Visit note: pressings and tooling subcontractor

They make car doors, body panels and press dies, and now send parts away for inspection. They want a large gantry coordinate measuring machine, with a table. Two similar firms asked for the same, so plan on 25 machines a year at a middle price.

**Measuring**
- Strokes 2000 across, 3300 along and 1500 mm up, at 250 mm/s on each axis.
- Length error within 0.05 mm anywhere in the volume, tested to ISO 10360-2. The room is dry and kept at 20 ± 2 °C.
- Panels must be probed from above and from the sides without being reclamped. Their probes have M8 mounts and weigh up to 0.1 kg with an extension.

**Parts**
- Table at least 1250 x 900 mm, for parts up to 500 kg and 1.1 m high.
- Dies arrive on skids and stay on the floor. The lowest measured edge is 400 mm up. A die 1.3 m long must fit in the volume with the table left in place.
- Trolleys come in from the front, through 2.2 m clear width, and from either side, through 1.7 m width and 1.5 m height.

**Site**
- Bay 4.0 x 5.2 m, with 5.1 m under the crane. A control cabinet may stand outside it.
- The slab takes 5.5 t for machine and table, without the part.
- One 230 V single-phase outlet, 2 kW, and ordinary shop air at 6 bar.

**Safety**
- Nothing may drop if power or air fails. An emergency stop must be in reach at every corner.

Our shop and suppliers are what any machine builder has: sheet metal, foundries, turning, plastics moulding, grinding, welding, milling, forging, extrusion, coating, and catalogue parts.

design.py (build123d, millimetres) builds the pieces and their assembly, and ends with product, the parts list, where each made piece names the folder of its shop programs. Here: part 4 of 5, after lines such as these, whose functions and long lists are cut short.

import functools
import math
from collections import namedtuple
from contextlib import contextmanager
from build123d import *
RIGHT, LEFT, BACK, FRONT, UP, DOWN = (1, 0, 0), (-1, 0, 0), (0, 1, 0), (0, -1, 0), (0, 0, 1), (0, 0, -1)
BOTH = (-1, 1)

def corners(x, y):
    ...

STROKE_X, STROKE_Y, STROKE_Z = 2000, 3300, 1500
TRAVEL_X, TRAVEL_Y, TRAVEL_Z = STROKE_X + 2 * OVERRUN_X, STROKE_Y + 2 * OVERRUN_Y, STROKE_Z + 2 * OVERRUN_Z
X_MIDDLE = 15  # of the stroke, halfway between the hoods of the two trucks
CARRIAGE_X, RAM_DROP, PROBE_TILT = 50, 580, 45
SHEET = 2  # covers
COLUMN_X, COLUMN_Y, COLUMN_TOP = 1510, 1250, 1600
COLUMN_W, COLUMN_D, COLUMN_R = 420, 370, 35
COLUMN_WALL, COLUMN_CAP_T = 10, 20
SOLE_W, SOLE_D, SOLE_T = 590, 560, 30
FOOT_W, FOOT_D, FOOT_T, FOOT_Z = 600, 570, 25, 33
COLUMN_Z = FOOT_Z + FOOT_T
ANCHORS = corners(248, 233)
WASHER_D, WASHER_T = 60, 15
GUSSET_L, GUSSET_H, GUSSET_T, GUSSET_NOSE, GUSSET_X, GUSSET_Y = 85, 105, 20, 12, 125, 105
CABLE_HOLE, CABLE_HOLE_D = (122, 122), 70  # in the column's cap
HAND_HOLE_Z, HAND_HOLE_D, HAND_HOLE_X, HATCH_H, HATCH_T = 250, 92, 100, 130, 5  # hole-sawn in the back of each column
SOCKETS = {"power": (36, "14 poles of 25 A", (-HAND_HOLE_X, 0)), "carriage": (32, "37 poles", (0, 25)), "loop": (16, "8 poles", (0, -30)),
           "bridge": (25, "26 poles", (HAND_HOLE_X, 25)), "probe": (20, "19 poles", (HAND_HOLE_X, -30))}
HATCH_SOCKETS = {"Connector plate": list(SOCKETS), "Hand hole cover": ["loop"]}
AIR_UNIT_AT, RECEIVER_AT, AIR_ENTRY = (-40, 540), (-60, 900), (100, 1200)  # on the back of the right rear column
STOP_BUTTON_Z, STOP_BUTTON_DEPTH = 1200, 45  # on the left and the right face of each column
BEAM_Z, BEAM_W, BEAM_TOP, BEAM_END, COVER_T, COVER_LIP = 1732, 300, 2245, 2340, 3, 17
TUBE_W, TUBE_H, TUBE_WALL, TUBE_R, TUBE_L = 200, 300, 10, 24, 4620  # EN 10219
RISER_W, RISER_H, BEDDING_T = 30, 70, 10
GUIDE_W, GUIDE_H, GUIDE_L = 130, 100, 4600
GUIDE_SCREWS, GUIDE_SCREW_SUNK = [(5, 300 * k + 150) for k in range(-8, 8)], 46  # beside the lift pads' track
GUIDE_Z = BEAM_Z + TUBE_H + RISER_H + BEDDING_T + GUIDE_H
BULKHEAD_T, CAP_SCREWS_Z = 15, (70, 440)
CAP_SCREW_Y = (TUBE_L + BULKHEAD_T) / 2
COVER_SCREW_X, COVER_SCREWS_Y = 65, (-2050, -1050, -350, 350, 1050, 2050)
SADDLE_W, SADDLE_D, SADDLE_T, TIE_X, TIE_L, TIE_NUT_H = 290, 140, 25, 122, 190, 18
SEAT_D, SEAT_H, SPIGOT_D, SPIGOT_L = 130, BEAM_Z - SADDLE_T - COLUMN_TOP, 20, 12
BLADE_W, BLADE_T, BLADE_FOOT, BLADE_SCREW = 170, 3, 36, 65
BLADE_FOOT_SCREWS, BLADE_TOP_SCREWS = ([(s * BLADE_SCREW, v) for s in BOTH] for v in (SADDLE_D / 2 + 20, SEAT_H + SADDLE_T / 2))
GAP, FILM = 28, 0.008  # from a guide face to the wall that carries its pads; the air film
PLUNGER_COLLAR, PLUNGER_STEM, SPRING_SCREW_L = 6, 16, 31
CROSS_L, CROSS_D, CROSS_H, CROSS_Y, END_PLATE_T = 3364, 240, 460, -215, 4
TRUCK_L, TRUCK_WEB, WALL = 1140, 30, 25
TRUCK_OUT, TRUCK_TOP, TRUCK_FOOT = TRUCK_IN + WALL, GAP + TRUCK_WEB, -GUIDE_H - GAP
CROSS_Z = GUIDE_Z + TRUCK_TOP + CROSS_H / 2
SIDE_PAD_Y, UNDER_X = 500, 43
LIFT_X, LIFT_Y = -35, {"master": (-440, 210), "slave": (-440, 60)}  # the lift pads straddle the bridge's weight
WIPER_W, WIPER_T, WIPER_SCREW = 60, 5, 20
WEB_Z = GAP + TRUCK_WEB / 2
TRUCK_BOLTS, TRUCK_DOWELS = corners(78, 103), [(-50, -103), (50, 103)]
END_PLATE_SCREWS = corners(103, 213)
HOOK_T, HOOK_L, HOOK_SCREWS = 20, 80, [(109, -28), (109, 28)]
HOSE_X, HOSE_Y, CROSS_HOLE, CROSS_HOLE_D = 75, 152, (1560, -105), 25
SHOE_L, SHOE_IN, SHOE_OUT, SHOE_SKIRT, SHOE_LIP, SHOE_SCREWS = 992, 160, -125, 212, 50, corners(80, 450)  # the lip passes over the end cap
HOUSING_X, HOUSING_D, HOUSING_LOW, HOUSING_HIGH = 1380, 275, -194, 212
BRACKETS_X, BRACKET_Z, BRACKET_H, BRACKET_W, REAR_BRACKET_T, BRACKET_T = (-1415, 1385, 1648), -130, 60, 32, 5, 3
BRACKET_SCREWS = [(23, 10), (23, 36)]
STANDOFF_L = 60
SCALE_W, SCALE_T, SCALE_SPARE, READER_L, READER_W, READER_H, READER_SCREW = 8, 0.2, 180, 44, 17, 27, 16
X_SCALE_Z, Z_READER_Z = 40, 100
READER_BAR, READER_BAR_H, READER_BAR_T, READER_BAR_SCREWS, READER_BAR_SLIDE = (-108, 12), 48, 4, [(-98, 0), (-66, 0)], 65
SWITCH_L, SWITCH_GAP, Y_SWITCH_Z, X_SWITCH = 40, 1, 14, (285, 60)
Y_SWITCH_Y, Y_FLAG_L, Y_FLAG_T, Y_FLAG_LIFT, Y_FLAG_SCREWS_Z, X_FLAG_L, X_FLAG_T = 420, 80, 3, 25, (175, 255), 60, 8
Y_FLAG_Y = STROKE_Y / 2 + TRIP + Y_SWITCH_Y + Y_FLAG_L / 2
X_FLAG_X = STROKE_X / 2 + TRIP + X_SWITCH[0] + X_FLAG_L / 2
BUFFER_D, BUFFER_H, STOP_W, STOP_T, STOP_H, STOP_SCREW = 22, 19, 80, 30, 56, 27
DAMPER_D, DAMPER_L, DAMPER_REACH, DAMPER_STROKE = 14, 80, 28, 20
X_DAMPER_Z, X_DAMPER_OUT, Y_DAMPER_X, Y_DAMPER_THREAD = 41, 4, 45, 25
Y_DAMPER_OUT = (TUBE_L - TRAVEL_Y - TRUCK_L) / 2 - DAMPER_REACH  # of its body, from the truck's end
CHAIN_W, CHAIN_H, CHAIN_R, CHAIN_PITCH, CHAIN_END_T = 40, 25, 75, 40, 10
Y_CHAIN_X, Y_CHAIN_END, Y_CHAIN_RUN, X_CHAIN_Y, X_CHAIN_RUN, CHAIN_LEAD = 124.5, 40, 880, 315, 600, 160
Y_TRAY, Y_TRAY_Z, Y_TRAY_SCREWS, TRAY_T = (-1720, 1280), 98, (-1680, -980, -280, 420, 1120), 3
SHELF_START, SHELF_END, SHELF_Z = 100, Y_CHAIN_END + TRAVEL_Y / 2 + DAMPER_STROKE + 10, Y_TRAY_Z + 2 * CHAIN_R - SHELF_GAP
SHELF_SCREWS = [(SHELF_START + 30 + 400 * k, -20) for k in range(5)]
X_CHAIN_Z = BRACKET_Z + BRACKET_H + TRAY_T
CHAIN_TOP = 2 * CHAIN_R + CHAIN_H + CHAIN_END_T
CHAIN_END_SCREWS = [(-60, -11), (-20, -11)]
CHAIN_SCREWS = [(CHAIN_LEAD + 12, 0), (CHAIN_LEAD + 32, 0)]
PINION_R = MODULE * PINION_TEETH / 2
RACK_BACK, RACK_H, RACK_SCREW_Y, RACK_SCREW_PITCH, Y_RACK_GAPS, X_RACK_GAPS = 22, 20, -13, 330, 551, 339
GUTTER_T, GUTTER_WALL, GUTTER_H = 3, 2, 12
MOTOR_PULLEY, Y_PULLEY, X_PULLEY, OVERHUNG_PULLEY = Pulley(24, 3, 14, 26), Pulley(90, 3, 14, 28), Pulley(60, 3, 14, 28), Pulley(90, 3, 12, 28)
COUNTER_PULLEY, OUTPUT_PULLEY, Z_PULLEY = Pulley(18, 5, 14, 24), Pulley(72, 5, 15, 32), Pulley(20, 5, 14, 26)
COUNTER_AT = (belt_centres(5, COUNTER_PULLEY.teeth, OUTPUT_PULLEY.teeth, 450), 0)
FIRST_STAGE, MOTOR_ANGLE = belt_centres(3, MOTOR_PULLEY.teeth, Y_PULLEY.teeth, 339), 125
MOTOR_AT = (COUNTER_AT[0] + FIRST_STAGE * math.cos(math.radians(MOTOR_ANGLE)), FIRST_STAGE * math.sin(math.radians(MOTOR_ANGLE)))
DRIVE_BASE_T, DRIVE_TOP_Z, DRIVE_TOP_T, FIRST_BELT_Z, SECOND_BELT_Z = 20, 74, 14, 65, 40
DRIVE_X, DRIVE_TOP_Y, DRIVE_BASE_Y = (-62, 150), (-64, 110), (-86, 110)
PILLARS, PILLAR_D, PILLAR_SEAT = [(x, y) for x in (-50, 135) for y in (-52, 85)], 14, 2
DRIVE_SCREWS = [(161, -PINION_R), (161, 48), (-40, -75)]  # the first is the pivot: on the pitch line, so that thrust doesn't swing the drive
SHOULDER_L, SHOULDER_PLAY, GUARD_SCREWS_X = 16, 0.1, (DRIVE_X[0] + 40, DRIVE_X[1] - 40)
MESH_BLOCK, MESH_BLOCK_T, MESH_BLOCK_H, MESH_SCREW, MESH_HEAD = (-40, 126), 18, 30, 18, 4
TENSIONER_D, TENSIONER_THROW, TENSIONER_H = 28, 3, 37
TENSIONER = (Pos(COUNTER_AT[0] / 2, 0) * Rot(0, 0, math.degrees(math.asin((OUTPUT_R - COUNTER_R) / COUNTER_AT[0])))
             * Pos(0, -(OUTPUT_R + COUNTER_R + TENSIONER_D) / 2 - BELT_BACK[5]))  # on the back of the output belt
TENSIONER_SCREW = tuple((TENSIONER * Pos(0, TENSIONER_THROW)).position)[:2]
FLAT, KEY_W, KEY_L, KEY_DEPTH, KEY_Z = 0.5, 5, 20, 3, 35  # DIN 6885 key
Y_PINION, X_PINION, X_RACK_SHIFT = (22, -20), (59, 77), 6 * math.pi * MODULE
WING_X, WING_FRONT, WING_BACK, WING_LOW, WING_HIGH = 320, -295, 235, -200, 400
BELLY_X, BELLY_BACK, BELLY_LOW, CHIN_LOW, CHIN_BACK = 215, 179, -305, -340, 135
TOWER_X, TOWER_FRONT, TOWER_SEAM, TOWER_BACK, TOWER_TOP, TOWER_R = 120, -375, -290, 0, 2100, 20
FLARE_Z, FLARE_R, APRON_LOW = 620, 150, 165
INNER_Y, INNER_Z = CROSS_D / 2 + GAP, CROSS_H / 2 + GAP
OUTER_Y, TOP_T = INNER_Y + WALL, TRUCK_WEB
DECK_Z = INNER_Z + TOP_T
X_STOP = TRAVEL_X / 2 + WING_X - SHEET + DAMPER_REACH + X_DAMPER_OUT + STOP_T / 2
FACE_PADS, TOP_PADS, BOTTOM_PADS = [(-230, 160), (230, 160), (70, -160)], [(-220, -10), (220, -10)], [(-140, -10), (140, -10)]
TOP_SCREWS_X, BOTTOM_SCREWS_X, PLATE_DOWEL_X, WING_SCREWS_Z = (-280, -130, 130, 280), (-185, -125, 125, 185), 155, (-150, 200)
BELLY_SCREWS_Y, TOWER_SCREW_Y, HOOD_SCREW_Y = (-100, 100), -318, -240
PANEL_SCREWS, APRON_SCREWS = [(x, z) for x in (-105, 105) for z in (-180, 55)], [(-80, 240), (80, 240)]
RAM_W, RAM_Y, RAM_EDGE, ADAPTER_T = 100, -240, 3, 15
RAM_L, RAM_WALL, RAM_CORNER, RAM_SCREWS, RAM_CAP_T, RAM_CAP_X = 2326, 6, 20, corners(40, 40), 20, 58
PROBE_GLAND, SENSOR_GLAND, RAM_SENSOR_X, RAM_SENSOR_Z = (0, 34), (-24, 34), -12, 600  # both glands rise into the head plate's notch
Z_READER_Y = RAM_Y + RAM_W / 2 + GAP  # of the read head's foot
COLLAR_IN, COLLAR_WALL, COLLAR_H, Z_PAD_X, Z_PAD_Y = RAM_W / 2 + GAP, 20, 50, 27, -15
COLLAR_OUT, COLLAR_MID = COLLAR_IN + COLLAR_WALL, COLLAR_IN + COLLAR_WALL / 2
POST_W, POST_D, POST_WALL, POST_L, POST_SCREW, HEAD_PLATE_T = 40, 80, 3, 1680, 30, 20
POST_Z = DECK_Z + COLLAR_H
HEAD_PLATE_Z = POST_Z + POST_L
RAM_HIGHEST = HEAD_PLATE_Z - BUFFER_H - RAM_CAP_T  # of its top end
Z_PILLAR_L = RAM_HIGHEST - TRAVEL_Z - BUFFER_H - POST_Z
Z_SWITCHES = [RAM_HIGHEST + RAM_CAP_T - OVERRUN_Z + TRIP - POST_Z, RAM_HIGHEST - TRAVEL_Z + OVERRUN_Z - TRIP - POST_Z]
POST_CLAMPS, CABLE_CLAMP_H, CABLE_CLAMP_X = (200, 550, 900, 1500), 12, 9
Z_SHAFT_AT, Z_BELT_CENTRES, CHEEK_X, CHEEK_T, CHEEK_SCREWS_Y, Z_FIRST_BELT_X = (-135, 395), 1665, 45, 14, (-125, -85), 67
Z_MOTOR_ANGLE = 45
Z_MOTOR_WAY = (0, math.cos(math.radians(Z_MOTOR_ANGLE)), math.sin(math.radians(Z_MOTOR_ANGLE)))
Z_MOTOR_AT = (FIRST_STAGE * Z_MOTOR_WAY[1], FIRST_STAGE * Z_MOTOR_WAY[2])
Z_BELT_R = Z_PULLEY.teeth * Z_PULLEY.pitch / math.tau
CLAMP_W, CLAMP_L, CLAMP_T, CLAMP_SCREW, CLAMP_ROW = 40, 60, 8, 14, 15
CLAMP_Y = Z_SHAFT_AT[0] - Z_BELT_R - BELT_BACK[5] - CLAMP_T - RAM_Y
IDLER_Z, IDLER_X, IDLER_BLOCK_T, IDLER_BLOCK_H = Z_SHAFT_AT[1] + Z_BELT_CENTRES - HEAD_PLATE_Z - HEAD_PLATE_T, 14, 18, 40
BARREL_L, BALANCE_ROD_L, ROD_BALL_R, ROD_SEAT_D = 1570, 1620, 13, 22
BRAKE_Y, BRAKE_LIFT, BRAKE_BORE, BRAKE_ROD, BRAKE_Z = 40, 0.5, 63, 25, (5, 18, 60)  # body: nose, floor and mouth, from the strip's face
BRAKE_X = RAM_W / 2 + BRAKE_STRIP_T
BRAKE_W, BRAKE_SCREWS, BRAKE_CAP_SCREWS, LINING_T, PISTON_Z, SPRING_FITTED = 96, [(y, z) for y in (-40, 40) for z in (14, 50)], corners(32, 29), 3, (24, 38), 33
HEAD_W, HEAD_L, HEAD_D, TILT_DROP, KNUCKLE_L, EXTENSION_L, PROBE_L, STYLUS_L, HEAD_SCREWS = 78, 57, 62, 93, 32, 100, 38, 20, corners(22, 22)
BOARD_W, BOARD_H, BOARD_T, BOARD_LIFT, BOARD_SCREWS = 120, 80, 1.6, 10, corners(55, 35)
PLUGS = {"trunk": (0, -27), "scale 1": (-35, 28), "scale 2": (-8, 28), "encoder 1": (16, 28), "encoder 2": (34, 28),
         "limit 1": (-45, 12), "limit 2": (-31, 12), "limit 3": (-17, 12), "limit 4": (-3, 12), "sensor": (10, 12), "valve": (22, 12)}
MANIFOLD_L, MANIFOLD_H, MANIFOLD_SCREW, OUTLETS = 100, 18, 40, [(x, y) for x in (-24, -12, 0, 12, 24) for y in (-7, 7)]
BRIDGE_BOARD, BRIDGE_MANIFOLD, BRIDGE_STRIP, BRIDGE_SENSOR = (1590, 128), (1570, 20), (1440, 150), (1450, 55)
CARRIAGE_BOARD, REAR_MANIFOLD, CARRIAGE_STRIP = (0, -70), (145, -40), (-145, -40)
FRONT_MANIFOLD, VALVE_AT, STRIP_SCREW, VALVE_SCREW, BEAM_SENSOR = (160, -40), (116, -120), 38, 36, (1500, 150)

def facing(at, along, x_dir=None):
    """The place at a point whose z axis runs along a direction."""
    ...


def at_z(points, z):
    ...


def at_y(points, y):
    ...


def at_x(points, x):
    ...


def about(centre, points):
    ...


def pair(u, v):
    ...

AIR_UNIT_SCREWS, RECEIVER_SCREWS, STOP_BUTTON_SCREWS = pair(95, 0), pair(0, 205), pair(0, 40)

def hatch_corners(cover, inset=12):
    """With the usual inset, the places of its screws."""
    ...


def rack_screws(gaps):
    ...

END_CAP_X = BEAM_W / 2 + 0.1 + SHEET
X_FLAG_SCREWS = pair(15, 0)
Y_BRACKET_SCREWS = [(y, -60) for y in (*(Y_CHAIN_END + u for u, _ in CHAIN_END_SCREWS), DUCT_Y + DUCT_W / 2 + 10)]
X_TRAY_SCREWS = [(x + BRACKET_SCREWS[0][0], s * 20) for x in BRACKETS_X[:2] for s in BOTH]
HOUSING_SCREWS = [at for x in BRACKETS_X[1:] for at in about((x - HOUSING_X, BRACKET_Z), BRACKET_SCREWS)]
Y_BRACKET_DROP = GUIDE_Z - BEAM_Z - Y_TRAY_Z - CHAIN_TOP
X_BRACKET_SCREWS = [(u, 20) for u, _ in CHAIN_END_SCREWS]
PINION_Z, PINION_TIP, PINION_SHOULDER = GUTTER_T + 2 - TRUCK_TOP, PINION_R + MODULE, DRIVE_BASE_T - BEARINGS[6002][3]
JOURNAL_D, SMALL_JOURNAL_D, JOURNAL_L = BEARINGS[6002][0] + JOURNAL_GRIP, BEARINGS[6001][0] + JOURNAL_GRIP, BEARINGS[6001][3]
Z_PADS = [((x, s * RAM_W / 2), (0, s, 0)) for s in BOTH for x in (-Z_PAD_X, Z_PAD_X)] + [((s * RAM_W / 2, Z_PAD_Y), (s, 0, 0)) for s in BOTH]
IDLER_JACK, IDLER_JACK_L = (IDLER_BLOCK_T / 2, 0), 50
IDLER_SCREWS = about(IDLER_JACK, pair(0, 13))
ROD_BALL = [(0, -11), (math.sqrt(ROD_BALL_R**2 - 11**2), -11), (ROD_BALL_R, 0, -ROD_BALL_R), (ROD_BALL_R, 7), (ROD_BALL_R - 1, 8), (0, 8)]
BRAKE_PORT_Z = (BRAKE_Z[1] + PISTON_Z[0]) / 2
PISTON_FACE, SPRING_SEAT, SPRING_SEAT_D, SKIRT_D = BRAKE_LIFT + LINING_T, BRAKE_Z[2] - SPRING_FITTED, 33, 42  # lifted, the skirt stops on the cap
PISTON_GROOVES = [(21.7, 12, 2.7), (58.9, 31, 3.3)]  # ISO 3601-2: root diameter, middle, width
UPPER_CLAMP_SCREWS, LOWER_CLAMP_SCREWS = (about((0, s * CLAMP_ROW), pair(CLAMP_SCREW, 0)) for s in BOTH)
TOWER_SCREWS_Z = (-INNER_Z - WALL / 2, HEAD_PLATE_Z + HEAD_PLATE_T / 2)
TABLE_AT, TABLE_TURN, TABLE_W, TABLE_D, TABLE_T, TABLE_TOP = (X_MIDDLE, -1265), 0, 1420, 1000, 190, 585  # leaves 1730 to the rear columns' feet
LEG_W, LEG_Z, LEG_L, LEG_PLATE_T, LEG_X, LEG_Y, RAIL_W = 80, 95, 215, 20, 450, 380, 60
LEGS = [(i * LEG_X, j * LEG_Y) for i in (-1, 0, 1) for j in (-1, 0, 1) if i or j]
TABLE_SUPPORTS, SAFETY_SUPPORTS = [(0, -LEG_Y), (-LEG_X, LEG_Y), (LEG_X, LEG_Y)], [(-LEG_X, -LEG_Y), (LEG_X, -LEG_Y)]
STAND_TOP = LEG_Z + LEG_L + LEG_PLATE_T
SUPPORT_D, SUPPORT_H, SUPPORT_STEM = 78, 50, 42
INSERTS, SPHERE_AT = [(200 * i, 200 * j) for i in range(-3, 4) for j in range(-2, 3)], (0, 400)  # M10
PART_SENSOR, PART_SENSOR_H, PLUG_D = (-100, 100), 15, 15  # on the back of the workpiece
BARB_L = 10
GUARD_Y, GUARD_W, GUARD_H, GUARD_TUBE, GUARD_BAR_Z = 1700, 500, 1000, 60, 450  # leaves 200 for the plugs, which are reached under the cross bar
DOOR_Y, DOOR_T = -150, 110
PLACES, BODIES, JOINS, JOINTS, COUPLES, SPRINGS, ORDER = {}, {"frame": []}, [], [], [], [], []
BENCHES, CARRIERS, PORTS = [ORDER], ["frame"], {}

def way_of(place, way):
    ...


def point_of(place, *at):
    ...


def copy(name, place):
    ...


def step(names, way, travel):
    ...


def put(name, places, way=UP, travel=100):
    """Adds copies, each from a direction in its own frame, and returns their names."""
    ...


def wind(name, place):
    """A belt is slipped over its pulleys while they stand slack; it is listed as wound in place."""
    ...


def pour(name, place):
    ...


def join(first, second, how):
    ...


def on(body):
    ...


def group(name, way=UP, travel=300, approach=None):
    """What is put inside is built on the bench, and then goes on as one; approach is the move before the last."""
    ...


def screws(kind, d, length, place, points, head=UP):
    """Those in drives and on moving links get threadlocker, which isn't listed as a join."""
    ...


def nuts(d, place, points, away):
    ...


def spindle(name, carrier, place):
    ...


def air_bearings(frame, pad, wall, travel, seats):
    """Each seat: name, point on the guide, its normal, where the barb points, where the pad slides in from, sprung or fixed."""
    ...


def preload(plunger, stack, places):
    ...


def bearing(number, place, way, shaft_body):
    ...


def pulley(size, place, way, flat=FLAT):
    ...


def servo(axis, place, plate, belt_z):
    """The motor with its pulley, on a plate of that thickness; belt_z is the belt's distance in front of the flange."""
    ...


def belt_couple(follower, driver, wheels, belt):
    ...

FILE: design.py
def rack_drive(axis, frame, first_wheel, sense):
    """Servo motor, two belt stages and a pinion."""
    output, counter, rotor, middle = f"{axis} pinion", f"{axis} countershaft", f"{axis} rotor", frame * Pos(*COUNTER_AT)
    deck = DRIVE_TOP_Z + DRIVE_TOP_T
    with group("rack drive", UP, 150):
        base = put("Drive base", frame)
        low = bearing(6002, frame * Pos(0, 0, PINION_SHOULDER), UP, output), bearing(6001, middle * Pos(0, 0, DRIVE_BASE_T - JOURNAL_L), UP, counter)
        with on(output):
            pinion = put("Pinion shaft", frame, DOWN)
            put("Key", frame * Pos(OUTPUT_PULLEY.bore / 2 - KEY_DEPTH, 0, KEY_Z), RIGHT, 20)
            large = pulley(OUTPUT_PULLEY, frame * Pos(0, 0, SECOND_BELT_Z) * Rot(0, 0, 180), UP, 0)
        with on(counter):
            shaft = put("Countershaft", middle)
            small = pulley(COUNTER_PULLEY, middle * Pos(0, 0, SECOND_BELT_Z), UP)
        second_belt = wind("Output belt", frame * Pos(0, 0, SECOND_BELT_Z))
        hub = copy("Tensioner hub", frame * TENSIONER * Pos(0, 0, DRIVE_BASE_T))
        with on(f"{axis} tensioner"):
            step([hub, copy("Tensioner roller", frame * TENSIONER * Pos(0, 0, SECOND_BELT_Z - 9))], way_of(frame * TENSIONER, FRONT), 60)
        screws("Cap", 6, 50, frame, [(*TENSIONER_SCREW, DRIVE_BASE_T + TENSIONER_H)])
        with on(counter):
            wheel = pulley(first_wheel, middle * Pos(0, 0, FIRST_BELT_Z), UP)
        first_belt, = put(f"{axis} motor belt", middle * Pos(0, 0, FIRST_BELT_Z) * Rot(0, 0, MOTOR_ANGLE))  # while the countershaft's end is still free
        high = bearing(6001, frame * Pos(0, 0, DRIVE_TOP_Z), UP, output), bearing(6001, middle * Pos(0, 0, DRIVE_TOP_Z), UP, counter)
        put("Drive pillar", [frame * Pos(*at, DRIVE_BASE_T - PILLAR_SEAT) for at in PILLARS])
        with group("motor plate", UP, 60):
            put("Motor plate", frame * Pos(0, 0, DRIVE_TOP_Z))
            driver = servo(axis, frame * Pos(*MOTOR_AT, deck) * Rot(0, 0, MOTOR_ANGLE - 90), DRIVE_TOP_T, deck - FIRST_BELT_Z)
        screws("Cap", 6, 80, frame, at_z(PILLARS, deck))
        for half in (frame, frame * Pos(sum(DRIVE_X), sum(DRIVE_TOP_Y)) * Rot(0, 0, 180)):
            put("Belt guard", half, RIGHT, 230)
            screws("Button", 5, 12, half, [(x, DRIVE_TOP_Y[0] - SHEET, deck - DRIVE_TOP_T / 2) for x in GUARD_SCREWS_X], FRONT)
    for (outer, inner), (_, upper_inner), journal in zip(low, high, (pinion, shaft)):
        join(outer, base, "press")
        join(inner + upper_inner, journal, "press")
    put("Shoulder screw", [frame * Pos(*at, SHOULDER_L) for at in DRIVE_SCREWS], UP, 35)
    holder = frame * Pos(*MESH_BLOCK)
    with group("mesh block", way_of(frame, (-sense, 0, 0)), 80):
        put("Mesh block", holder)
        preload("Mesh plunger", "Light disc springs", [frame * facing((MESH_BLOCK[0], DRIVE_BASE_Y[1] + MESH_HEAD - PLUNGER_COLLAR, MESH_BLOCK_H / 2), BACK)])
        put("Stud nut", holder * facing((0, MESH_BLOCK_T / 2, MESH_BLOCK_H / 2), BACK), UP, 25)
    screws("Cap", 5, 40, holder, at_z(pair(MESH_SCREW, 0), MESH_BLOCK_H))
    spindle(f"{axis} tensioner", CARRIERS[-1], frame * TENSIONER * Pos(0, 0, SECOND_BELT_Z))
    for name, place in ((output, frame), (counter, middle), (rotor, frame * Pos(*MOTOR_AT))):
        spindle(name, CARRIERS[-1], place * Pos(0, 0, DRIVE_TOP_Z))
    COUPLES.append({"follows": output, "drive": axis, "ratio": sense * math.degrees(1 / PINION_R), "between": [pinion[0], f"{axis} rack-1"]})
    belt_couple(counter, output, [small, large], second_belt)
    belt_couple(rotor, counter, [driver, wheel], first_belt)


def lay_rack(axis, place, gaps):
    """The rack is set parallel to its guide with a dial gauge, and then clamped."""
    put(f"{axis} gutter", place)
    put(f"{axis} rack", place)
    screws("Button", 5, 35, place, at_z(rack_screws(gaps), RACK_H))


def read_head(name, place, wall, kind="Cap"):
    put("Read head", place, UP, 40)
    screws(kind, 3, 5 * round(wall / 5) + 5, place, at_z(pair(READER_SCREW, 0), -wall), DOWN)
    PORTS[name] = place * facing((READER_L / 2, 0, 18), RIGHT)


def limit_switch(name, kind, place, nut_z, way=UP):
    """Its face is at the place's origin, its lead at the other end."""
    put(kind, place, way, 70)
    put("Switch nut", place * Pos(0, 0, nut_z), UP if nut_z > 10 else DOWN, 16)
    PORTS[name] = place * Pos(0, 0, SWITCH_L * (1 if kind == "Limit switch" else 1.5))


def damper(nose, way, nut):
    """It is screwed in from that way and locked; the nut's place counts from the body's nose."""
    step([copy("Damper", nose), copy("Damper rod", nose)], way_of(nose, way), DAMPER_L)
    put("Damper nut", nose * nut, UP, DAMPER_L)


def end_stop(place):
    put("Stop block", place)
    screws("Cap", 8, 60, place, at_z(pair(STOP_SCREW, 0), STOP_H - 9))
    damper(place * facing((0, -STOP_T / 2 - X_DAMPER_OUT, X_DAMPER_Z), FRONT), DOWN, facing((0, 0, -X_DAMPER_OUT - STOP_T), DOWN))


def fitting(name, kind, place, holes, thickness):
    put(kind, place, UP, 60)
    screws("Cap", 4, {4: 12, MANIFOLD_H: 25}[thickness], place, at_z(holes, thickness))
    PORTS[name] = place


def services(name, board, manifold, strip):
    put("Board standoff", [board * Pos(*at) for at in BOARD_SCREWS], UP, 15)
    put("Junction board", board * Pos(0, 0, BOARD_LIFT), UP, 60)
    screws("Cap", 3, 6, board, at_z(BOARD_SCREWS, BOARD_LIFT + BOARD_T))
    PORTS.update({f"{name} {plug}": board * Pos(*at, BOARD_LIFT + BOARD_T) for plug, at in PLUGS.items()})
    fitting(f"{name} manifold", "Manifold", manifold, pair(MANIFOLD_SCREW, -9), MANIFOLD_H)
    fitting(f"{name} strip", "Power strip", strip, pair(STRIP_SCREW, 0), 4)


def drag_chain(axis, place, mover, way):
    chain = copy(f"{axis} drag chain", place)
    with on(mover):
        step([chain, copy(f"{axis} chain end", place)], way, 250)
    screws("Countersunk", 4, 10, place, at_z(CHAIN_SCREWS, 3))
    nuts(4, place, at_z(CHAIN_SCREWS, -TRAY_T), DOWN)


MASTER, SLAVE = Pos(COLUMN_X, 0, GUIDE_Z), Pos(-COLUMN_X, 0, GUIDE_Z)
SERVICE = Pos(COLUMN_X, COLUMN_Y + COLUMN_D / 2, COLUMN_Z)
CROSS = Pos(0, CROSS_Y, CROSS_Z)
TABLE = Pos(*TABLE_AT) * Rot(0, 0, TABLE_TURN)
CARRIAGE = CROSS * Pos(CARRIAGE_X, 0)
RAM_TOP = CARRIAGE * Pos(0, RAM_Y, RAM_HIGHEST - RAM_DROP)
RAM = RAM_TOP * Pos(0, 0, -RAM_L)
WRIST = RAM * Pos(0, 0, -ADAPTER_T - TILT_DROP)
KNUCKLE = WRIST * Rot(0, -PROBE_TILT, 0)
Y_CHAIN = Pos(COLUMN_X + Y_CHAIN_X, Y_CHAIN_END, BEAM_Z + Y_TRAY_Z) * Rot(0, 0, 90)
X_CHAIN = CARRIAGE * Pos(0, X_CHAIN_Y, X_CHAIN_Z)
FLIP, TURNS = Rot(180, 0, 0), (Rot(0, 0, 0), Rot(0, 0, 180))


def wire_column(x, y):
    """Each column has two stop buttons, and a socket for them in the cover of its hand hole."""
    cover, plate = "Connector plate" if x > 0 and y > 0 else "Hand hole cover", Pos(x, y + COLUMN_D / 2, COLUMN_Z + HAND_HOLE_Z)
    for s in BOTH:
        button = facing((x + s * COLUMN_W / 2, y, COLUMN_Z + STOP_BUTTON_Z), (s, 0, 0))
        put("Stop button", button)
        screws("Button", 6, 12, button, at_z(STOP_BUTTON_SCREWS, 4))
        PORTS[f"stop button {x} {y} {s}"] = button * facing((0, 0, -STOP_BUTTON_DEPTH), DOWN)
    with group("hatch", BACK, 100):
        put(cover, plate)
        for name in HATCH_SOCKETS[cover]:
            socket = plate * facing(at_y([SOCKETS[name][2]], HATCH_T)[0], BACK)
            put(f"{name.capitalize()} socket", socket, UP, 20)
            PORTS[f"{name} socket {x} {y}"] = socket * facing((0, 0, -12), DOWN)
    screws("Button", 6, 12, plate, at_y(hatch_corners(cover), HATCH_T), BACK)


def erect_columns():
    for x, y in corners(COLUMN_X, COLUMN_Y):
        floor, top = Pos(x, y), Pos(x, y, COLUMN_TOP)
        put("Sole plate", floor)
        with group("column"):
            foot = put("Foot plate", Pos(x, y, FOOT_Z))
            tube = join(put("Service column" if x > 0 and y > 0 else "Column", Pos(x, y, COLUMN_Z)), foot, "weld")
            sides = [Pos(COLUMN_W / 2, s * GUSSET_Y) for s in BOTH] + [Pos(s * GUSSET_X, COLUMN_D / 2) * Rot(0, 0, 90) for s in BOTH]
            join(put("Gusset", [Pos(x, y, COLUMN_Z) * turn * side for turn in TURNS for side in sides], RIGHT), foot + tube, "weld")
            cap = join(put("Column cap", top), tube, "weld")
            put("Jack bush", [floor * Pos(*at, SOLE_T) for at in ANCHORS], UP, 40)
        put("Clamp washer", [floor * Pos(*at, COLUMN_Z) for at in ANCHORS], UP, 20)
        put("Anchor bolt", [floor * Pos(*at, COLUMN_Z + WASHER_T) for at in ANCHORS], UP, 80)
        wire_column(x, y)
        if y > 0:
            join(put("Column grommet", top * Pos(*CABLE_HOLE), UP, 30), cap, "glue")
        ties = [top * Pos(s * TIE_X, 0) * Rot(0, 0, 30) for s in BOTH]
        put("Tie stud", [tie * Pos(0, 0, TIE_L - COLUMN_CAP_T) for tie in ties], UP, 30)
        put("Tie nut", ties, UP, TIE_L)
        if y > 0:
            put("Tie nut", [tie * Pos(0, 0, SEAT_H - TIE_NUT_H) for tie in ties], UP, 90)
            put("Seat cup", top, UP, 200)
        else:
            bed = put("Roller bed", top, UP, 200)
            join(put("Seat roller", top * facing((0, 0, SEAT_H / 2), RIGHT), BACK, 200), bed, "rests")
        put("Seat dome" if y > 0 else "Roller bed", top * Pos(0, 0, SEAT_H) * FLIP, DOWN, 200)
    put("Hose gland", SERVICE * facing(at_y([AIR_ENTRY], 0)[0], BACK), UP, 20)
    for name, (x, z), holes in (("Air unit", AIR_UNIT_AT, AIR_UNIT_SCREWS), ("Air receiver", RECEIVER_AT, RECEIVER_SCREWS)):
        put(name, SERVICE * Pos(x, 0, z), BACK)
        screws("Cap", 6, 16, SERVICE * Pos(x, 0, z), at_y(holes, 4), BACK)


def lay_beams():
    for role, guide_top, side in (("Master", MASTER, 1), ("Slave", SLAVE, -1)):
        beam = Pos(side * COLUMN_X, 0, BEAM_Z)
        with group("guide beam"):
            tube = put(f"{role} beam", beam)
            riser = join(put("Riser", beam * Pos(0, 0, TUBE_H)), tube, "weld")
            join(put("Saddle", [beam * Pos(0, s * COLUMN_Y) for s in BOTH], DOWN), tube, "weld")
            join(put("Bulkhead", [beam * turn * Pos(0, CAP_SCREW_Y) for turn in TURNS], BACK), tube, "weld")
        for y, z in ((COLUMN_Y, 0), (-COLUMN_Y, 0.3), (-COLUMN_Y, 0.3 + TIE_NUT_H)):  # in front, two nuts locked together stand clear: the beam can grow
            put("Tie nut", [beam * Pos(s * TIE_X, y, z) * Rot(0, 0, 30) for s in BOTH], UP, 45)
        guide = put(f"{role} guide", guide_top, UP, 200)
        join(pour("Guide bedding", beam * Pos(0, 0, TUBE_H + RISER_H)), riser, "glue")
        screws("Countersunk", 8, 80, guide_top, at_z(GUIDE_SCREWS, -GUIDE_SCREW_SUNK))
        join(put("Y scale", guide_top * facing((-side * UNDER_X, 0, -GUIDE_H), DOWN, BACK), UP, 20), guide, "glue")
        fitting(f"beam temperature {side}", "Temperature sensor", beam * facing((TUBE_W / 2, *BEAM_SENSOR), RIGHT, FRONT), [(0, 0)], 4)
    seat = Pos(COLUMN_X, -COLUMN_Y, COLUMN_TOP)
    put("Tie blade", seat, BACK)
    screws("Cap", 8, 16, seat, at_z(BLADE_FOOT_SCREWS, BLADE_T))
    screws("Cap", 8, 16, seat, at_y(BLADE_TOP_SCREWS, SADDLE_D / 2 + BLADE_T), BACK)
    lay_rack("Y", MASTER * Pos(*Y_PINION, GUTTER_T) * Rot(0, 0, 90) * Pos(0, -PINION_R), Y_RACK_GAPS)
    for s in BOTH:
        flag = Pos(TUBE_W / 2 + Y_FLAG_LIFT - COLUMN_X, s * Y_FLAG_Y, BEAM_Z)
        put("Flag standoff", [flag * facing((-Y_FLAG_LIFT, 0, z), RIGHT) for z in Y_FLAG_SCREWS_Z], UP, 15)
        put("Y flag", flag, RIGHT)
        screws("Button", 5, 12, flag, [(Y_FLAG_T, 0, z) for z in Y_FLAG_SCREWS_Z], RIGHT)
    tray = Pos(COLUMN_X + TUBE_W / 2, 0, BEAM_Z + Y_TRAY_Z)
    put("Y tray", tray, RIGHT)
    screws("Button", 5, 12, tray, [(TRAY_T, y, -18) for y in Y_TRAY_SCREWS], RIGHT)
    drag_chain("Y", Y_CHAIN, "bridge", RIGHT)
    shelf = Pos(COLUMN_X + TUBE_W / 2, 0, BEAM_Z + SHELF_Z)
    put("Y glide shelf", shelf, RIGHT)  # after the chain, whose fixed end is screwed down from above
    screws("Button", 5, 12, shelf, at_x(SHELF_SCREWS, SHEET), RIGHT)


def build_bridge():
    back, switch_x = CROSS * Pos(0, CROSS_D / 2), TUBE_W / 2 + Y_FLAG_LIFT - SWITCH_GAP
    with group("bridge", UP, 400):
        beam = put("Crossbeam", CROSS)
        mouths = [back * facing(at_y([CROSS_HOLE], 0)[0], BACK), CROSS * facing((-COLUMN_X, 0, -CROSS_H / 2), DOWN)]
        join(put("Beam grommet", mouths, UP, 20), beam, "glue")
        for name, truck_place in (("Master truck", MASTER), ("Slave truck", SLAVE)):
            join(put("Dowel", [truck_place * Pos(x, CROSS_Y + y, TRUCK_TOP - 12) for x, y in TRUCK_DOWELS], DOWN, 20), beam, "press")
            put(name, truck_place, DOWN)
            screws("Cap", 10, 50, truck_place, at_z(about((0, CROSS_Y), TRUCK_BOLTS), GAP), DOWN)
            for s in BOTH:  # both trucks are stopped at once, each by about 400 N, so that the bridge doesn't slew
                damper(truck_place * facing((Y_DAMPER_X, s * (TRUCK_L / 2 + Y_DAMPER_OUT), WEB_Z), (0, s, 0)), UP, Pos(0, 0, -Y_DAMPER_OUT))
        for k, s in enumerate(BOTH):
            limit_switch(f"Y limit {k}", "Limit switch", SLAVE * facing((switch_x, s * Y_SWITCH_Y, Y_SWITCH_Z), LEFT), switch_x - TRUCK_OUT - 4, DOWN)
            end = CROSS * facing((s * CROSS_L / 2, 0, 0), (s, 0, 0))
            put("End plate", end)
            screws("Button", 5, 12, end, at_z(END_PLATE_SCREWS, END_PLATE_T))
            flag = CROSS * Pos(X_MIDDLE + s * X_FLAG_X, X_SWITCH[1], CROSS_H / 2)
            put("X flag", flag)
            screws("Countersunk", 5, 20, flag, at_z(X_FLAG_SCREWS, X_FLAG_T))
        lay_rack("X", CARRIAGE * Pos(*X_PINION, CROSS_H / 2 + GUTTER_T) * Rot(0, 0, 180) * Pos(X_RACK_SHIFT, -PINION_R), X_RACK_GAPS)
        join(put("X scale", back * facing((X_MIDDLE, 0, X_SCALE_Z), BACK), UP, 20), beam, "glue")
    for k, s in enumerate(BOTH):
        outward = (0, s, 0)
        for role, truck_place in (("master", MASTER), ("slave", SLAVE)):
            air_bearings(truck_place, "Long pad", TRUCK_WEB, 600, [(f"{role} lift {k}", (LIFT_X, LIFT_Y[role][k], 0), UP, LEFT, outward, False)])
            wiper = truck_place * Pos(LIFT_X, s * TRUCK_L / 2) * TURNS[1 - k]
            put("Way wiper", wiper, BACK, 30)
            screws("Cap", 4, 12, wiper, at_y(about((0, WEB_Z), pair(WIPER_SCREW, 0)), WIPER_T), BACK)
        air_bearings(MASTER, "Side pad", WALL, 250,
                     [(f"master side {k} {t}", (t * GUIDE_W / 2, s * SIDE_PAD_Y, -GUIDE_H / 2), (t, 0, 0), UP, outward, t < 0) for t in BOTH])
    for name, truck_place in (("hold-down", MASTER), ("right head", MASTER * TURNS[1]), ("left head", SLAVE)):
        foot = truck_place * Pos(0, 0, TRUCK_FOOT)
        with group("hook", way_of(truck_place, BACK), TRUCK_L / 2 + HOOK_L, way_of(truck_place, (200, 0, 0))):
            put("Pad hook" if name == "hold-down" else "Reader hook", foot)
            if name == "hold-down":  # its spring screw is set to a gauge on the bench; the hook's screws draw up the preload
                air_bearings(MASTER, "Small pad", HOOK_T, 50, [(name, (UNDER_X, 0, -GUIDE_H), DOWN, BACK, UP, True)])
            else:
                read_head(name, foot * Pos(UNDER_X, 0) * Rot(0, 0, -90), HOOK_T)
        screws("Cap", 6, 30, foot, at_z(HOOK_SCREWS, -HOOK_T), DOWN)
    rack_drive("Y", MASTER * Pos(*Y_PINION, TRUCK_TOP) * Rot(0, 0, 90), Y_PULLEY, -1)
    for s in BOTH:
        end_stop(back * facing((X_MIDDLE + s * X_STOP, 0, 0), BACK, (0, 0, s)))
    put("Y chain bracket", MASTER * Pos(TRUCK_OUT, 0, -Y_BRACKET_DROP), RIGHT)
    screws("Button", 5, 12, MASTER, at_x(Y_BRACKET_SCREWS, TRUCK_OUT + BRACKET_T), RIGHT)
    screws("Cap", 4, 12, Y_CHAIN, at_z(CHAIN_END_SCREWS, CHAIN_TOP + BRACKET_T))
    services("bridge", *[back * facing(at, BACK, LEFT) for at in at_y([BRIDGE_BOARD, BRIDGE_MANIFOLD, BRIDGE_STRIP], 0)])
    fitting("bridge temperature", "Temperature sensor", back * facing(at_y([BRIDGE_SENSOR], 0)[0], BACK, LEFT), [(0, 0)], 4)
    for x in BRACKETS_X:
        put("Rear bracket", back * Pos(x, 0, BRACKET_Z), BACK)
        screws("Button", 5, 16, back * Pos(x, 0, BRACKET_Z), at_y(BRACKET_SCREWS, REAR_BRACKET_T), BACK)


def z_drive():
    axis = CARRIAGE * Pos(0, *Z_SHAFT_AT)
    shaft_place = axis * facing((0, 0, 0), RIGHT, UP)
    with group("Z drive", UP, 150):
        near = put("Motor cheek", axis * Pos(CHEEK_X, 0))
        outer, inner = bearing(6001, shaft_place * Pos(0, 0, CHEEK_X), DOWN, "Z shaft")
        driver = servo("Z", axis * facing((CHEEK_X, *Z_MOTOR_AT), LEFT, Z_MOTOR_WAY) * Rot(0, 0, 90), CHEEK_T, Z_FIRST_BELT_X - CHEEK_X)
        with on("Z shaft"):
            shaft = put("Z shaft", shaft_place, DOWN)
            pulley(Z_PULLEY, shaft_place, DOWN)
        belt, = put("Z motor belt", axis * facing((Z_FIRST_BELT_X, 0, 0), RIGHT) * Rot(0, 0, Z_MOTOR_ANGLE))
        with on("Z shaft"):
            wheel = pulley(OVERHUNG_PULLEY, shaft_place * Pos(0, 0, Z_FIRST_BELT_X) * FLIP, DOWN)
        _, far_inner = bearing(6001, shaft_place * Pos(0, 0, -CHEEK_X - JOURNAL_L), DOWN, "Z shaft")
        put("Bearing cheek", axis * Pos(-CHEEK_X - CHEEK_T, 0), LEFT)
        join(outer, near, "press")
        join(inner + far_inner, shaft, "press")
    screws("Cap", 6, 40, CARRIAGE, [(s * (CHEEK_X + CHEEK_T / 2), y, INNER_Z) for s in BOTH for y in CHEEK_SCREWS_Y], DOWN)
    spindle("Z shaft", "carriage", shaft_place)
    spindle("Z rotor", "carriage", axis * facing((0, *Z_MOTOR_AT), RIGHT))
    COUPLES.append({"follows": "Z shaft", "drive": "Z", "ratio": -math.degrees(1 / Z_BELT_R), "between": ["Z belt pulley-1", "Belt clamp-1"], "belt": "Z belt-1"})
    belt_couple("Z rotor", "Z shaft", [driver, wheel], belt)


COLLARS = {"upper": CARRIAGE * Pos(0, RAM_Y, DECK_Z), "lower": CARRIAGE * Pos(0, RAM_Y, -INNER_Z - WALL) * Rot(0, 180, 0)}

def build_carriage():
    middle = INNER_Y + WALL / 2
    with group("carriage", UP, 600):
        put("Top plate", CARRIAGE * Pos(0, 0, INNER_Z))
        z_drive()
        for name, s, y in (("Front plate", -1, -OUTER_Y), ("Rear plate", 1, INNER_Y)):
            with group("side plate", DOWN, 50):
                plate = put(name, CARRIAGE * Pos(0, y))
                for t in BOTH:
                    join(put("Dowel", [CARRIAGE * Pos(u * PLATE_DOWEL_X, s * middle, t * INNER_Z - 12) for u in BOTH], (0, 0, t), 20), plate, "press")
        screws("Cap", 8, 45, CARRIAGE, [(x, s * middle, DECK_Z) for x in TOP_SCREWS_X for s in BOTH])
        read_head("X head", CARRIAGE * facing((0, INNER_Y, X_SCALE_Z), FRONT), WALL)
        put("Ram collar", COLLARS["upper"], FRONT, 220)
        screws("Cap", 6, 55, COLLARS["upper"], at_z(corners(COLLAR_MID, COLLAR_MID), COLLAR_H - 7))
        for s, turn in zip((1, -1), TURNS):
            put("Tower post", COLLARS["upper"] * turn * Pos(COLLAR_MID, 0, COLLAR_H))
            screws("Cap", 8, 100, COLLARS["upper"], [(s * COLLAR_MID, t * POST_SCREW, -TOP_T) for t in BOTH], DOWN)
    put("Bottom plate", CARRIAGE * Pos(0, 0, -INNER_Z - WALL), DOWN)
    screws("Cap", 8, 40, CARRIAGE, [(x, s * middle, -INNER_Z - WALL) for x in BOTTOM_SCREWS_X for s in BOTH], DOWN)
    put("Ram collar", COLLARS["lower"])
    screws("Cap", 6, 55, COLLARS["lower"], at_z(corners(COLLAR_MID, COLLAR_MID), COLLAR_H - 7))
    outward = [LEFT, RIGHT, RIGHT]
    air_bearings(CARRIAGE, "Large pad", TOP_T, 250, [(f"top {k}", (*at, CROSS_H / 2), UP, outward[1 - k], outward[k], False) for k, at in enumerate(TOP_PADS)])
    air_bearings(CARRIAGE, "Large pad", WALL, 250, [(f"bottom {k}", (*at, -CROSS_H / 2), DOWN, BACK, outward[k], True) for k, at in enumerate(BOTTOM_PADS)])
    for name, s in (("front", -1), ("rear", 1)):  # the ram's overhang leans on the fixed pads: upper rear, and lower front, whose stud stands beside the ram
        air_bearings(CARRIAGE, "Large pad", WALL, 400,
                     [(f"{name} {k}", (x, s * CROSS_D / 2, z), (0, s, 0), DOWN if z > 0 else RIGHT, outward[k], s * z < 0) for k, (x, z) in enumerate(FACE_PADS)])
    for k, s in enumerate(BOTH):
        limit_switch(f"X limit {k}", "Long limit switch", CARRIAGE * Pos(s * X_SWITCH[0], X_SWITCH[1], CROSS_H / 2 + X_FLAG_T + SWITCH_GAP), GAP + TOP_T - X_FLAG_T - SWITCH_GAP)
        limit_switch(f"Z limit {k}", "Limit switch", CARRIAGE * facing((RAM_CAP_X + SWITCH_GAP, RAM_Y, POST_Z + Z_SWITCHES[k]), RIGHT), 6 - SWITCH_GAP)
    for turn in TURNS:
        for z in POST_CLAMPS:
            clamp = COLLARS["upper"] * turn * facing((COLLAR_MID, -POST_D / 2, COLLAR_H + z), FRONT)
            put("Cable clamp", clamp, UP, 20)
            screws("Cap", 4, 20, clamp, [(0, 0, CABLE_CLAMP_H)])
    pillar = CARRIAGE * Pos(0, RAM_Y - COLLAR_MID, POST_Z)
    put("Stop pillar", pillar, UP, 25)
    put("Buffer", pillar * Pos(0, 0, Z_PILLAR_L), UP, 25)


def fit_ram():
    head = CARRIAGE * Pos(0, RAM_Y, HEAD_PLATE_Z)
    ball = head * Pos(0, 0, HEAD_PLATE_T - ROD_SEAT_D / 2 + ROD_BALL_R * math.sqrt(2))
    with on("ram"), group("ram", UP, RAM_L + STROKE_Z // 2):
        tube = put("Ram", RAM)
        join(put("Z scale", CARRIAGE * facing((0, RAM_Y + RAM_W / 2, Z_READER_Z + TRAVEL_Z / 2 - RAM_DROP), BACK, UP), UP, 20), tube, "glue")
        strips = [CARRIAGE * facing((s * BRAKE_X, -OUTER_Y - BRAKE_Y, TRAVEL_Z / 2 - RAM_DROP), (s, 0, 0)) for s in BOTH]
        join(put("Brake strip", strips, UP, 20), tube, "glue")
        PORTS["ram temperature"] = RAM * facing((RAM_SENSOR_X, RAM_W / 2 - RAM_WALL, RAM_SENSOR_Z), FRONT, UP)  # inside, behind the scale
        join(put("Temperature sensor", PORTS["ram temperature"], LEFT, RAM_SENSOR_Z + 50), tube, "glue")
        with group("counterbalance", UP, BARREL_L + 30):  # it stands inside the ram, as the tower is slim
            cylinder = copy("Balance cylinder", RAM_TOP)
            with on("carriage"):
                step([cylinder, copy("Balance rod", ball)], UP, 100)
            put("Ram cap", RAM_TOP, UP, RAM_DROP + 150)
        screws("Cap", 6, 30, RAM_TOP, at_z(RAM_SCREWS, RAM_CAP_T - 7))
        put("Cable gland", [RAM_TOP * Pos(*at, RAM_CAP_T) for at in (PROBE_GLAND, SENSOR_GLAND)], UP, 20)
    for name, collar in COLLARS.items():  # the rear and left pads are fixed
        air_bearings(collar, "Small pad", COLLAR_WALL, 250, [(f"{name} {k}", (*at, COLLAR_H / 2), normal, DOWN, DOWN if normal[0] else UP,
                                                              tuple(way_of(collar, normal)) in (RIGHT, FRONT)) for k, (at, normal) in enumerate(Z_PADS)])
    bar = CARRIAGE * Pos(0, Z_READER_Y, Z_READER_Z)
    with group("Z reader", LEFT, READER_BAR_SLIDE, [0, -200, 0]):
        put("Reader bar", bar)
        read_head("Z head", bar * facing((0, 0, 0), FRONT, DOWN), READER_BAR_T, "Countersunk")
    screws("Button", 5, 12, bar, at_y(READER_BAR_SCREWS, 0), FRONT)
    plate = put("Head plate", head)
    screws("Cap", 8, 40, head, at_z(corners(COLLAR_MID, POST_SCREW), HEAD_PLATE_T))
    put("Buffer", head * Pos(0, -COLLAR_MID) * FLIP, UP, 25)
    join(put("Rod ball", ball, UP, 50), plate, "rests")
    put("Rod nut", ball * Pos(0, 0, ROD_BALL[-1][1]), UP, 30)
    holder = CARRIAGE * Pos(IDLER_X, Z_SHAFT_AT[0], HEAD_PLATE_Z + HEAD_PLATE_T)
    put("Idler block", holder)
    screws("Cap", 5, 50, holder, at_z(IDLER_SCREWS, IDLER_BLOCK_H))
    idler = holder * facing((-IDLER_X, 0, IDLER_Z), RIGHT)
    hub = copy("Idler hub", idler)
    with on("Z idler"):
        step([hub, copy("Idler wheel", idler)], UP, 80)
    screws("Cap", 8, 60, idler, [(0, 0, -IDLER_X)], DOWN)
    put("Idler nut", holder * facing((IDLER_BLOCK_T, 0, IDLER_Z), RIGHT), UP, 16)
    with group("jack screw", DOWN, 45):
        put("Jack screw", holder * facing((*IDLER_JACK, IDLER_Z - 4 - IDLER_JACK_L), DOWN))
        put("Nut M6", holder * facing((*IDLER_JACK, -HEAD_PLATE_T), DOWN), DOWN, 50)
    spindle("Z idler", "carriage", idler)
    belt_couple("Z idler", "Z shaft", ["Idler wheel-1", "Z belt pulley-1"], wind("Z belt", CARRIAGE * facing((0, *Z_SHAFT_AT), RIGHT, UP)))
    with on("ram"):
        clamp = RAM_TOP * facing((0, CLAMP_Y, RAM_CAP_T / 2 - CLAMP_ROW), BACK)
        put("Clamp back", clamp, FRONT, 70)
        put("Belt clamp", clamp * Pos(0, 0, CLAMP_T), UP, 15)
        screws("Cap", 4, 25, clamp, at_z(UPPER_CLAMP_SCREWS, 2 * CLAMP_T))
        screws("Cap", 4, 16, clamp, at_z(LOWER_CLAMP_SCREWS, 2 * CLAMP_T))


def fit_brakes():
    for name, s in (("left brake", -1), ("right brake", 1)):
        brake = CARRIAGE * facing((s * BRAKE_X, -OUTER_Y - BRAKE_Y, 0), (s, 0, 0))
        with group("brake", FRONT, 150):
            put("Brake body", brake)
            with on(name), group("piston", way_of(brake, UP), 70):
                piston = put("Brake piston", brake)
                for seal, (_, z, _) in zip(("Rod seal", "Piston seal"), PISTON_GROOVES):
                    put(seal, brake * Pos(0, 0, z), DOWN, 40)
                join(put("Brake lining", brake * Pos(0, 0, BRAKE_LIFT), DOWN, 10), piston, "glue")
            spring = put("Brake spring", brake * Pos(0, 0, SPRING_SEAT), UP, 40)[0]
            put("Brake cap", brake * Pos(0, 0, BRAKE_Z[2]), UP, 20)
            screws("Cap", 4, 16, brake, at_z(BRAKE_CAP_SCREWS, BRAKE_Z[2] + 4))
            nipple = brake * facing((-BRAKE_Y, 0, BRAKE_PORT_Z), LEFT)
            put("Hose barb", nipple, UP, 10)
        screws("Cap", 6, 90, brake, at_x(BRAKE_SCREWS, -BRAKE_Y), LEFT)
        PORTS[name] = nipple * Pos(0, 0, BARB_L)
        JOINTS.append({"name": name, "type": "slide", "on": "carriage", "moves": name, "at": point_of(brake, 0, 0, PISTON_Z[0]),
                       "axis": way_of(brake, DOWN), "range": [0, BRAKE_LIFT], "holds_by": "load"})
        SPRINGS.append({"copy": spring, "from": ["carriage", point_of(brake, 0, 0, BRAKE_Z[2])], "to": [name, point_of(brake, 0, 0, SPRING_SEAT)]})


def fit_carriage_services():
    rack_drive("X", CARRIAGE * Pos(*X_PINION, DECK_Z) * Rot(0, 0, 180), X_PULLEY, 1)
    board, manifold, strip = at_y([CARRIAGE_BOARD, REAR_MANIFOLD, CARRIAGE_STRIP], OUTER_Y)
    services("carriage", *[CARRIAGE * facing(at, BACK, way) for at, way in ((board, LEFT), (manifold, UP), (strip, UP))])
    for side, s, valve in (("left", -1, "Regulator"), ("right", 1, "Brake valve")):
        fitting(f"{side} manifold", "Manifold", CARRIAGE * facing((s * FRONT_MANIFOLD[0], -OUTER_Y, FRONT_MANIFOLD[1]), FRONT, UP), pair(MANIFOLD_SCREW, -9), MANIFOLD_H)
        fitting(valve, valve, CARRIAGE * facing((s * VALVE_AT[0], -OUTER_Y, VALVE_AT[1]), FRONT, UP), pair(VALVE_SCREW, 0), 4)
    put("Standoff", [CARRIAGE * facing(at, BACK) for at in at_y(PANEL_SCREWS + APRON_SCREWS, OUTER_Y)], UP, 15)
    put("Service panel", CARRIAGE * Pos(0, WING_BACK), BACK)
    screws("Button", 5, 12, CARRIAGE, at_y(PANEL_SCREWS, WING_BACK), BACK)
    with on("bridge"):
        tray = CROSS * Pos(0, X_CHAIN_Y, BRACKET_Z + BRACKET_H)
        put("X tray", tray)
        screws("Button", 5, 8, tray, at_z(X_TRAY_SCREWS, TRAY_T))
        drag_chain("X", X_CHAIN, "carriage", UP)
    bracket = CARRIAGE * Pos(0, OUTER_Y, X_CHAIN_Z + CHAIN_TOP)
    put("X chain bracket", bracket, BACK, 200)
    screws("Button", 5, 12, bracket, at_y(X_BRACKET_SCREWS, BRACKET_T), BACK)
    screws("Cap", 4, 12, X_CHAIN, at_z(CHAIN_END_SCREWS, CHAIN_TOP + BRACKET_T))


def fit_probe():
    with group("probe head", DOWN, 60):
        parts = [copy("Head body", RAM * Pos(0, 0, -ADAPTER_T))]
        for body, name, place in (("swivel", "Head swivel", WRIST), ("probe", "Head knuckle", KNUCKLE)):
            with on(body):
                parts.append(copy(name, place))
        step(parts, UP, 100)
        put("Head adapter", RAM, UP, 30)
        screws("Cap", 4, 25, RAM, at_z(HEAD_SCREWS, 0))
    screws("Cap", 6, 25, RAM, at_z(RAM_SCREWS, 7 - ADAPTER_T), DOWN)
    with on("probe"):
        for name, reach in (("Probe extension", 0), ("Touch probe", EXTENSION_L), ("Stylus", EXTENSION_L + PROBE_L)):
            put(name, KNUCKLE * Pos(0, 0, -KNUCKLE_L - reach), DOWN, 15)


def fit_covers():
    with on("carriage"):
        with group("belly", DOWN, 1000):
            belly = put("Belly cover", CARRIAGE * Pos(0, 0, BELLY_LOW))
            join(put("Chin cover", CARRIAGE * Pos(0, 0, CHIN_LOW), DOWN), belly, "weld")
        with group("tower hood", BACK, 650):
            sides = [put("Tower side", CARRIAGE * Pos(s * (TOWER_X - SHEET / 2), 0), (s, 0, 0))[0] for s in BOTH]
            back = join(put("Tower back", CARRIAGE * Pos(0, 0, FLARE_Z), BACK, 300), sides, "weld")
            join(put("Tower lid", CARRIAGE * Pos(0, 0, TOWER_TOP)), sides + back, "weld")
        screws("Button", 5, 12, CARRIAGE, at_y(APRON_SCREWS, WING_BACK), BACK)
        put("Tower front", CARRIAGE * Pos(0, TOWER_FRONT), FRONT)
        low, high = TOWER_SCREWS_Z
        for s, name in zip(BOTH, ("Left wing", "Right wing")):
            tower = at_x([(TOWER_SCREW_Y, low), (TOWER_SCREW_Y, high), (HOOD_SCREW_Y, high)], s * TOWER_X)
            screws("Button", 5, 12, CARRIAGE, [(s * BELLY_X, y, low) for y in BELLY_SCREWS_Y] + tower, (s, 0, 0))
            put(name, CARRIAGE * Pos(s * WING_X, 0), (s, 0, 0), 250)
            screws("Button", 5, 12, CARRIAGE, [(s * WING_X, t * (INNER_Y + WALL / 2), z) for t in BOTH for z in WING_SCREWS_Z], (s, 0, 0))
    for s in BOTH:
        beam = Pos(s * COLUMN_X, 0, BEAM_Z)
        for turn in TURNS:
            put("Beam cover", beam * turn, RIGHT, 120)
            screws("Button", 5, 12, beam * turn, [(COVER_SCREW_X, y, -COVER_T) for y in COVER_SCREWS_Y], DOWN)
        put("End cap", [beam * turn * Pos(0, BEAM_END) for turn in TURNS], BACK, 200)
        for t in BOTH:
            screws("Button", 5, 12, beam, [(t * END_CAP_X, u * CAP_SCREW_Y, z) for u in BOTH for z in CAP_SCREWS_Z], (t, 0, 0))
    with on("bridge"):
        housing = CROSS * Pos(HOUSING_X, CROSS_D / 2)
        with group("housing", UP, 500):
            wall = put("Housing wall", housing)
            join(put("Housing lid", housing, LEFT, 350), wall, "weld")
        screws("Button", 5, 8, housing, at_y(HOUSING_SCREWS, HOUSING_D), BACK)
        hood = SLAVE * Pos(0, 0, TRUCK_TOP + STANDOFF_L + SHEET)
        put("Standoff", [SLAVE * Pos(*at, TRUCK_TOP) for at in SHOE_SCREWS], UP, 15)
        put("Front shoe", hood, FRONT, 300)
        put("Rear shoe", hood, BACK, 720)
        screws("Button", 5, 12, hood, at_z(SHOE_SCREWS, 0))


def set_table():
    with group("stand", FRONT, 2500):
        legs = dict(zip(LEGS, put("Stand leg", [TABLE * Pos(*at, LEG_Z) for at in LEGS])))
        spans = [("Cross rail", (-LEG_X, 0), (LEG_X, 0))] + [("Long rail", (0, y), (x, y)) for x, y in corners(LEG_X, LEG_Y)]
        for name, a, b in spans + [("Short rail", (x, 0), (x, y)) for x, y in corners(LEG_X, LEG_Y)]:
            middle = TABLE * Pos((a[0] + b[0]) / 2, (a[1] + b[1]) / 2, LEG_Z + LEG_L / 2) * Rot(0, 0, 90 * (a[0] == b[0]))
            for s in BOTH:
                join(put(name, middle * Pos(0, 0, s * (LEG_L - RAIL_W - 14) / 2), (0, 0, s), 80), [legs[a], legs[b]], "weld")
        for z, way in ((LEG_Z - LEG_PLATE_T, DOWN), (LEG_Z + LEG_L, UP)):
            for plate, leg in zip(put("Leg plate", [TABLE * Pos(*at, z) for at in LEGS], way, 30), legs.values()):
                join([plate], [leg], "weld")
        put("Stand nut", [TABLE * Pos(*at, LEG_Z - LEG_PLATE_T - 8) for at in LEGS], DOWN, 20)
        put("Levelling foot", [TABLE * Pos(*at) for at in LEGS], DOWN, 80)
    put("Stand nut", [TABLE * Pos(*at, STAND_TOP) for at in TABLE_SUPPORTS + SAFETY_SUPPORTS], UP, 20)
    supports = put("Table support", [TABLE * Pos(*at, TABLE_TOP - TABLE_T - SUPPORT_H) for at in TABLE_SUPPORTS], UP, 45)
    supports += put("Safety support", [TABLE * Pos(*at, TABLE_TOP - TABLE_T - 10) for at in SAFETY_SUPPORTS], UP, 40)
    plate = join(put("Granite plate", TABLE * Pos(0, 0, TABLE_TOP)), supports, "rests")  # three carry it; the other two just touch
    put("Reference sphere", TABLE * Pos(*SPHERE_AT, TABLE_TOP), UP, 25)
    door = join(put("Car door", TABLE * Pos(0, DOOR_Y, TABLE_TOP)), plate, "rests")
    sensor = TABLE * facing((PART_SENSOR[0], DOOR_Y + DOOR_T / 2, TABLE_TOP + PART_SENSOR[1]), BACK)
    plug = TABLE * facing((PART_SENSOR[0], TABLE_D / 2 - 60, PLUG_D / 2), FRONT)  # under the table, out of the trolleys' way
    join(put("Part sensor", sensor, UP, 30), door, "magnet")
    put("Sensor plug", plug)
    PORTS["part temperature"], PORTS["sensor plug"] = sensor * Pos(0, 0, PART_SENSOR_H), plug * FLIP


def set_guards():
    """They stand on the floor, so that a trolley's bump doesn't reach the columns."""
    put("Collision guard", [Pos(s * COLUMN_X, GUARD_Y) for s in BOTH])


erect_columns()
lay_beams()
with on("bridge"):
    build_bridge()
with on("carriage"):
    build_carriage()
    fit_ram()
    fit_brakes()
    fit_carriage_services()
fit_covers()
with on("ram"):
    fit_probe()
set_table()
set_guards()


# Cables and hoses ---------------------------------------------------------------------

CABLES = []
BEFORE_POST, BEHIND_POST = (RAM_Y + s * (POST_D + CABLE_CLAMP_H) / 2 for s in BOTH)
POWER, SIGNAL, AIR = "#e07020 rubber", "black rubber", "#2a7fd4 rubber"
# The five lines in the drag chains: diameter, colour, and place across and up in a link.
TRUNKS = {"power": (12, POWER, 10.8, 0), "air": (8, AIR, 0, -4.5), "bridge": (9, SIGNAL, 0, 4.5), "carriage": (10, SIGNAL, -10, -4), "probe": (5, SIGNAL, -10, 4.5)}


def lay(d, finish, *route):
    """A cable through corners that are rounded to four diameters, or to a corner's fourth number; a name says which body carries what follows."""
    points = []
    for item in route:
        if isinstance(item, str):
            body = item
        else:
            points.append((body, Vector(item[:3]), item[3] if len(item) > 3 else 4 * d))
    runs = [b[1] - a[1] for a, b in zip(points, points[1:])]
    ways = [run.normalized() for run in runs]
    wants = [0, *(p[2] * math.tan(math.radians(a.get_angle(b)) / 2) for p, a, b in zip(points[1:], ways, ways[1:])), 0]
    shares = [min(1, (run.length - 1) / (a + b + 1e-9)) for run, a, b in zip(runs, wants, wants[1:])]
    through = [(*points[0][:2], ways[0])]
    for k, (body, at, _) in enumerate(points[1:-1], 1):
        back = max(wants[k] * min(shares[k - 1:k + 1]), 0.5)
        through += [(body, at - ways[k - 1] * back, ways[k - 1]), (body, at + ways[k] * back, ways[k])]
    through.append((*points[-1][:2], ways[-1]))
    CABLES.append({"d": d, "finish": finish, "through": [[body, [round(v, 2) for v in at], [round(v, 4) for v in way]] for body, at, way in through]})


def via(frame, *points):
    return [point_of(frame, *p[:3]) + p[3:] for p in points]


def leave(port, length=25):
    port = PORTS[port] if isinstance(port, str) else port
    return via(port, (0, 0, 0), (0, 0, length))


def enter(port, length=25):
    return leave(port, length)[::-1]


def local(frame, port):
    return point_of(frame.inverse() * PORTS[port], 0, 0, 0)


FREE_OUTLETS = {name: list(OUTLETS) for name in ("bridge", "carriage", "left", "right")}


def outlet(manifold):
    return enter(PORTS[f"{manifold} manifold"] * Pos(*FREE_OUTLETS[manifold].pop(), MANIFOLD_H + 6), 20)


def end_port(name, side, reach, height):
    return PORTS[name] * facing((side * reach, 0, height), (side, 0, 0))


def manifold_end(name, side):
    return end_port(f"{name} manifold", side, MANIFOLD_L / 2 + BARB_L, MANIFOLD_H / 2)


def pole(strip, x):
    return PORTS[f"{strip} strip"] * Pos(x, 0, 18)


def through_chain(chain, run, across, up, mover, beyond):
    radius, low = CHAIN_R - up, CHAIN_H / 2 + up
    high = low + 2 * radius + 1
    return [*via(chain, (-run - radius, across, low, radius), (-run - radius, across, high, radius)), mover, *via(chain, (beyond, across, high))]


def over_the_top(x):
    """From the carriage's front to its back."""
    return via(CARRIAGE, (x, -OUTER_Y - 22, DECK_Z + 40), (x, OUTER_Y + 35, DECK_Z + 40))
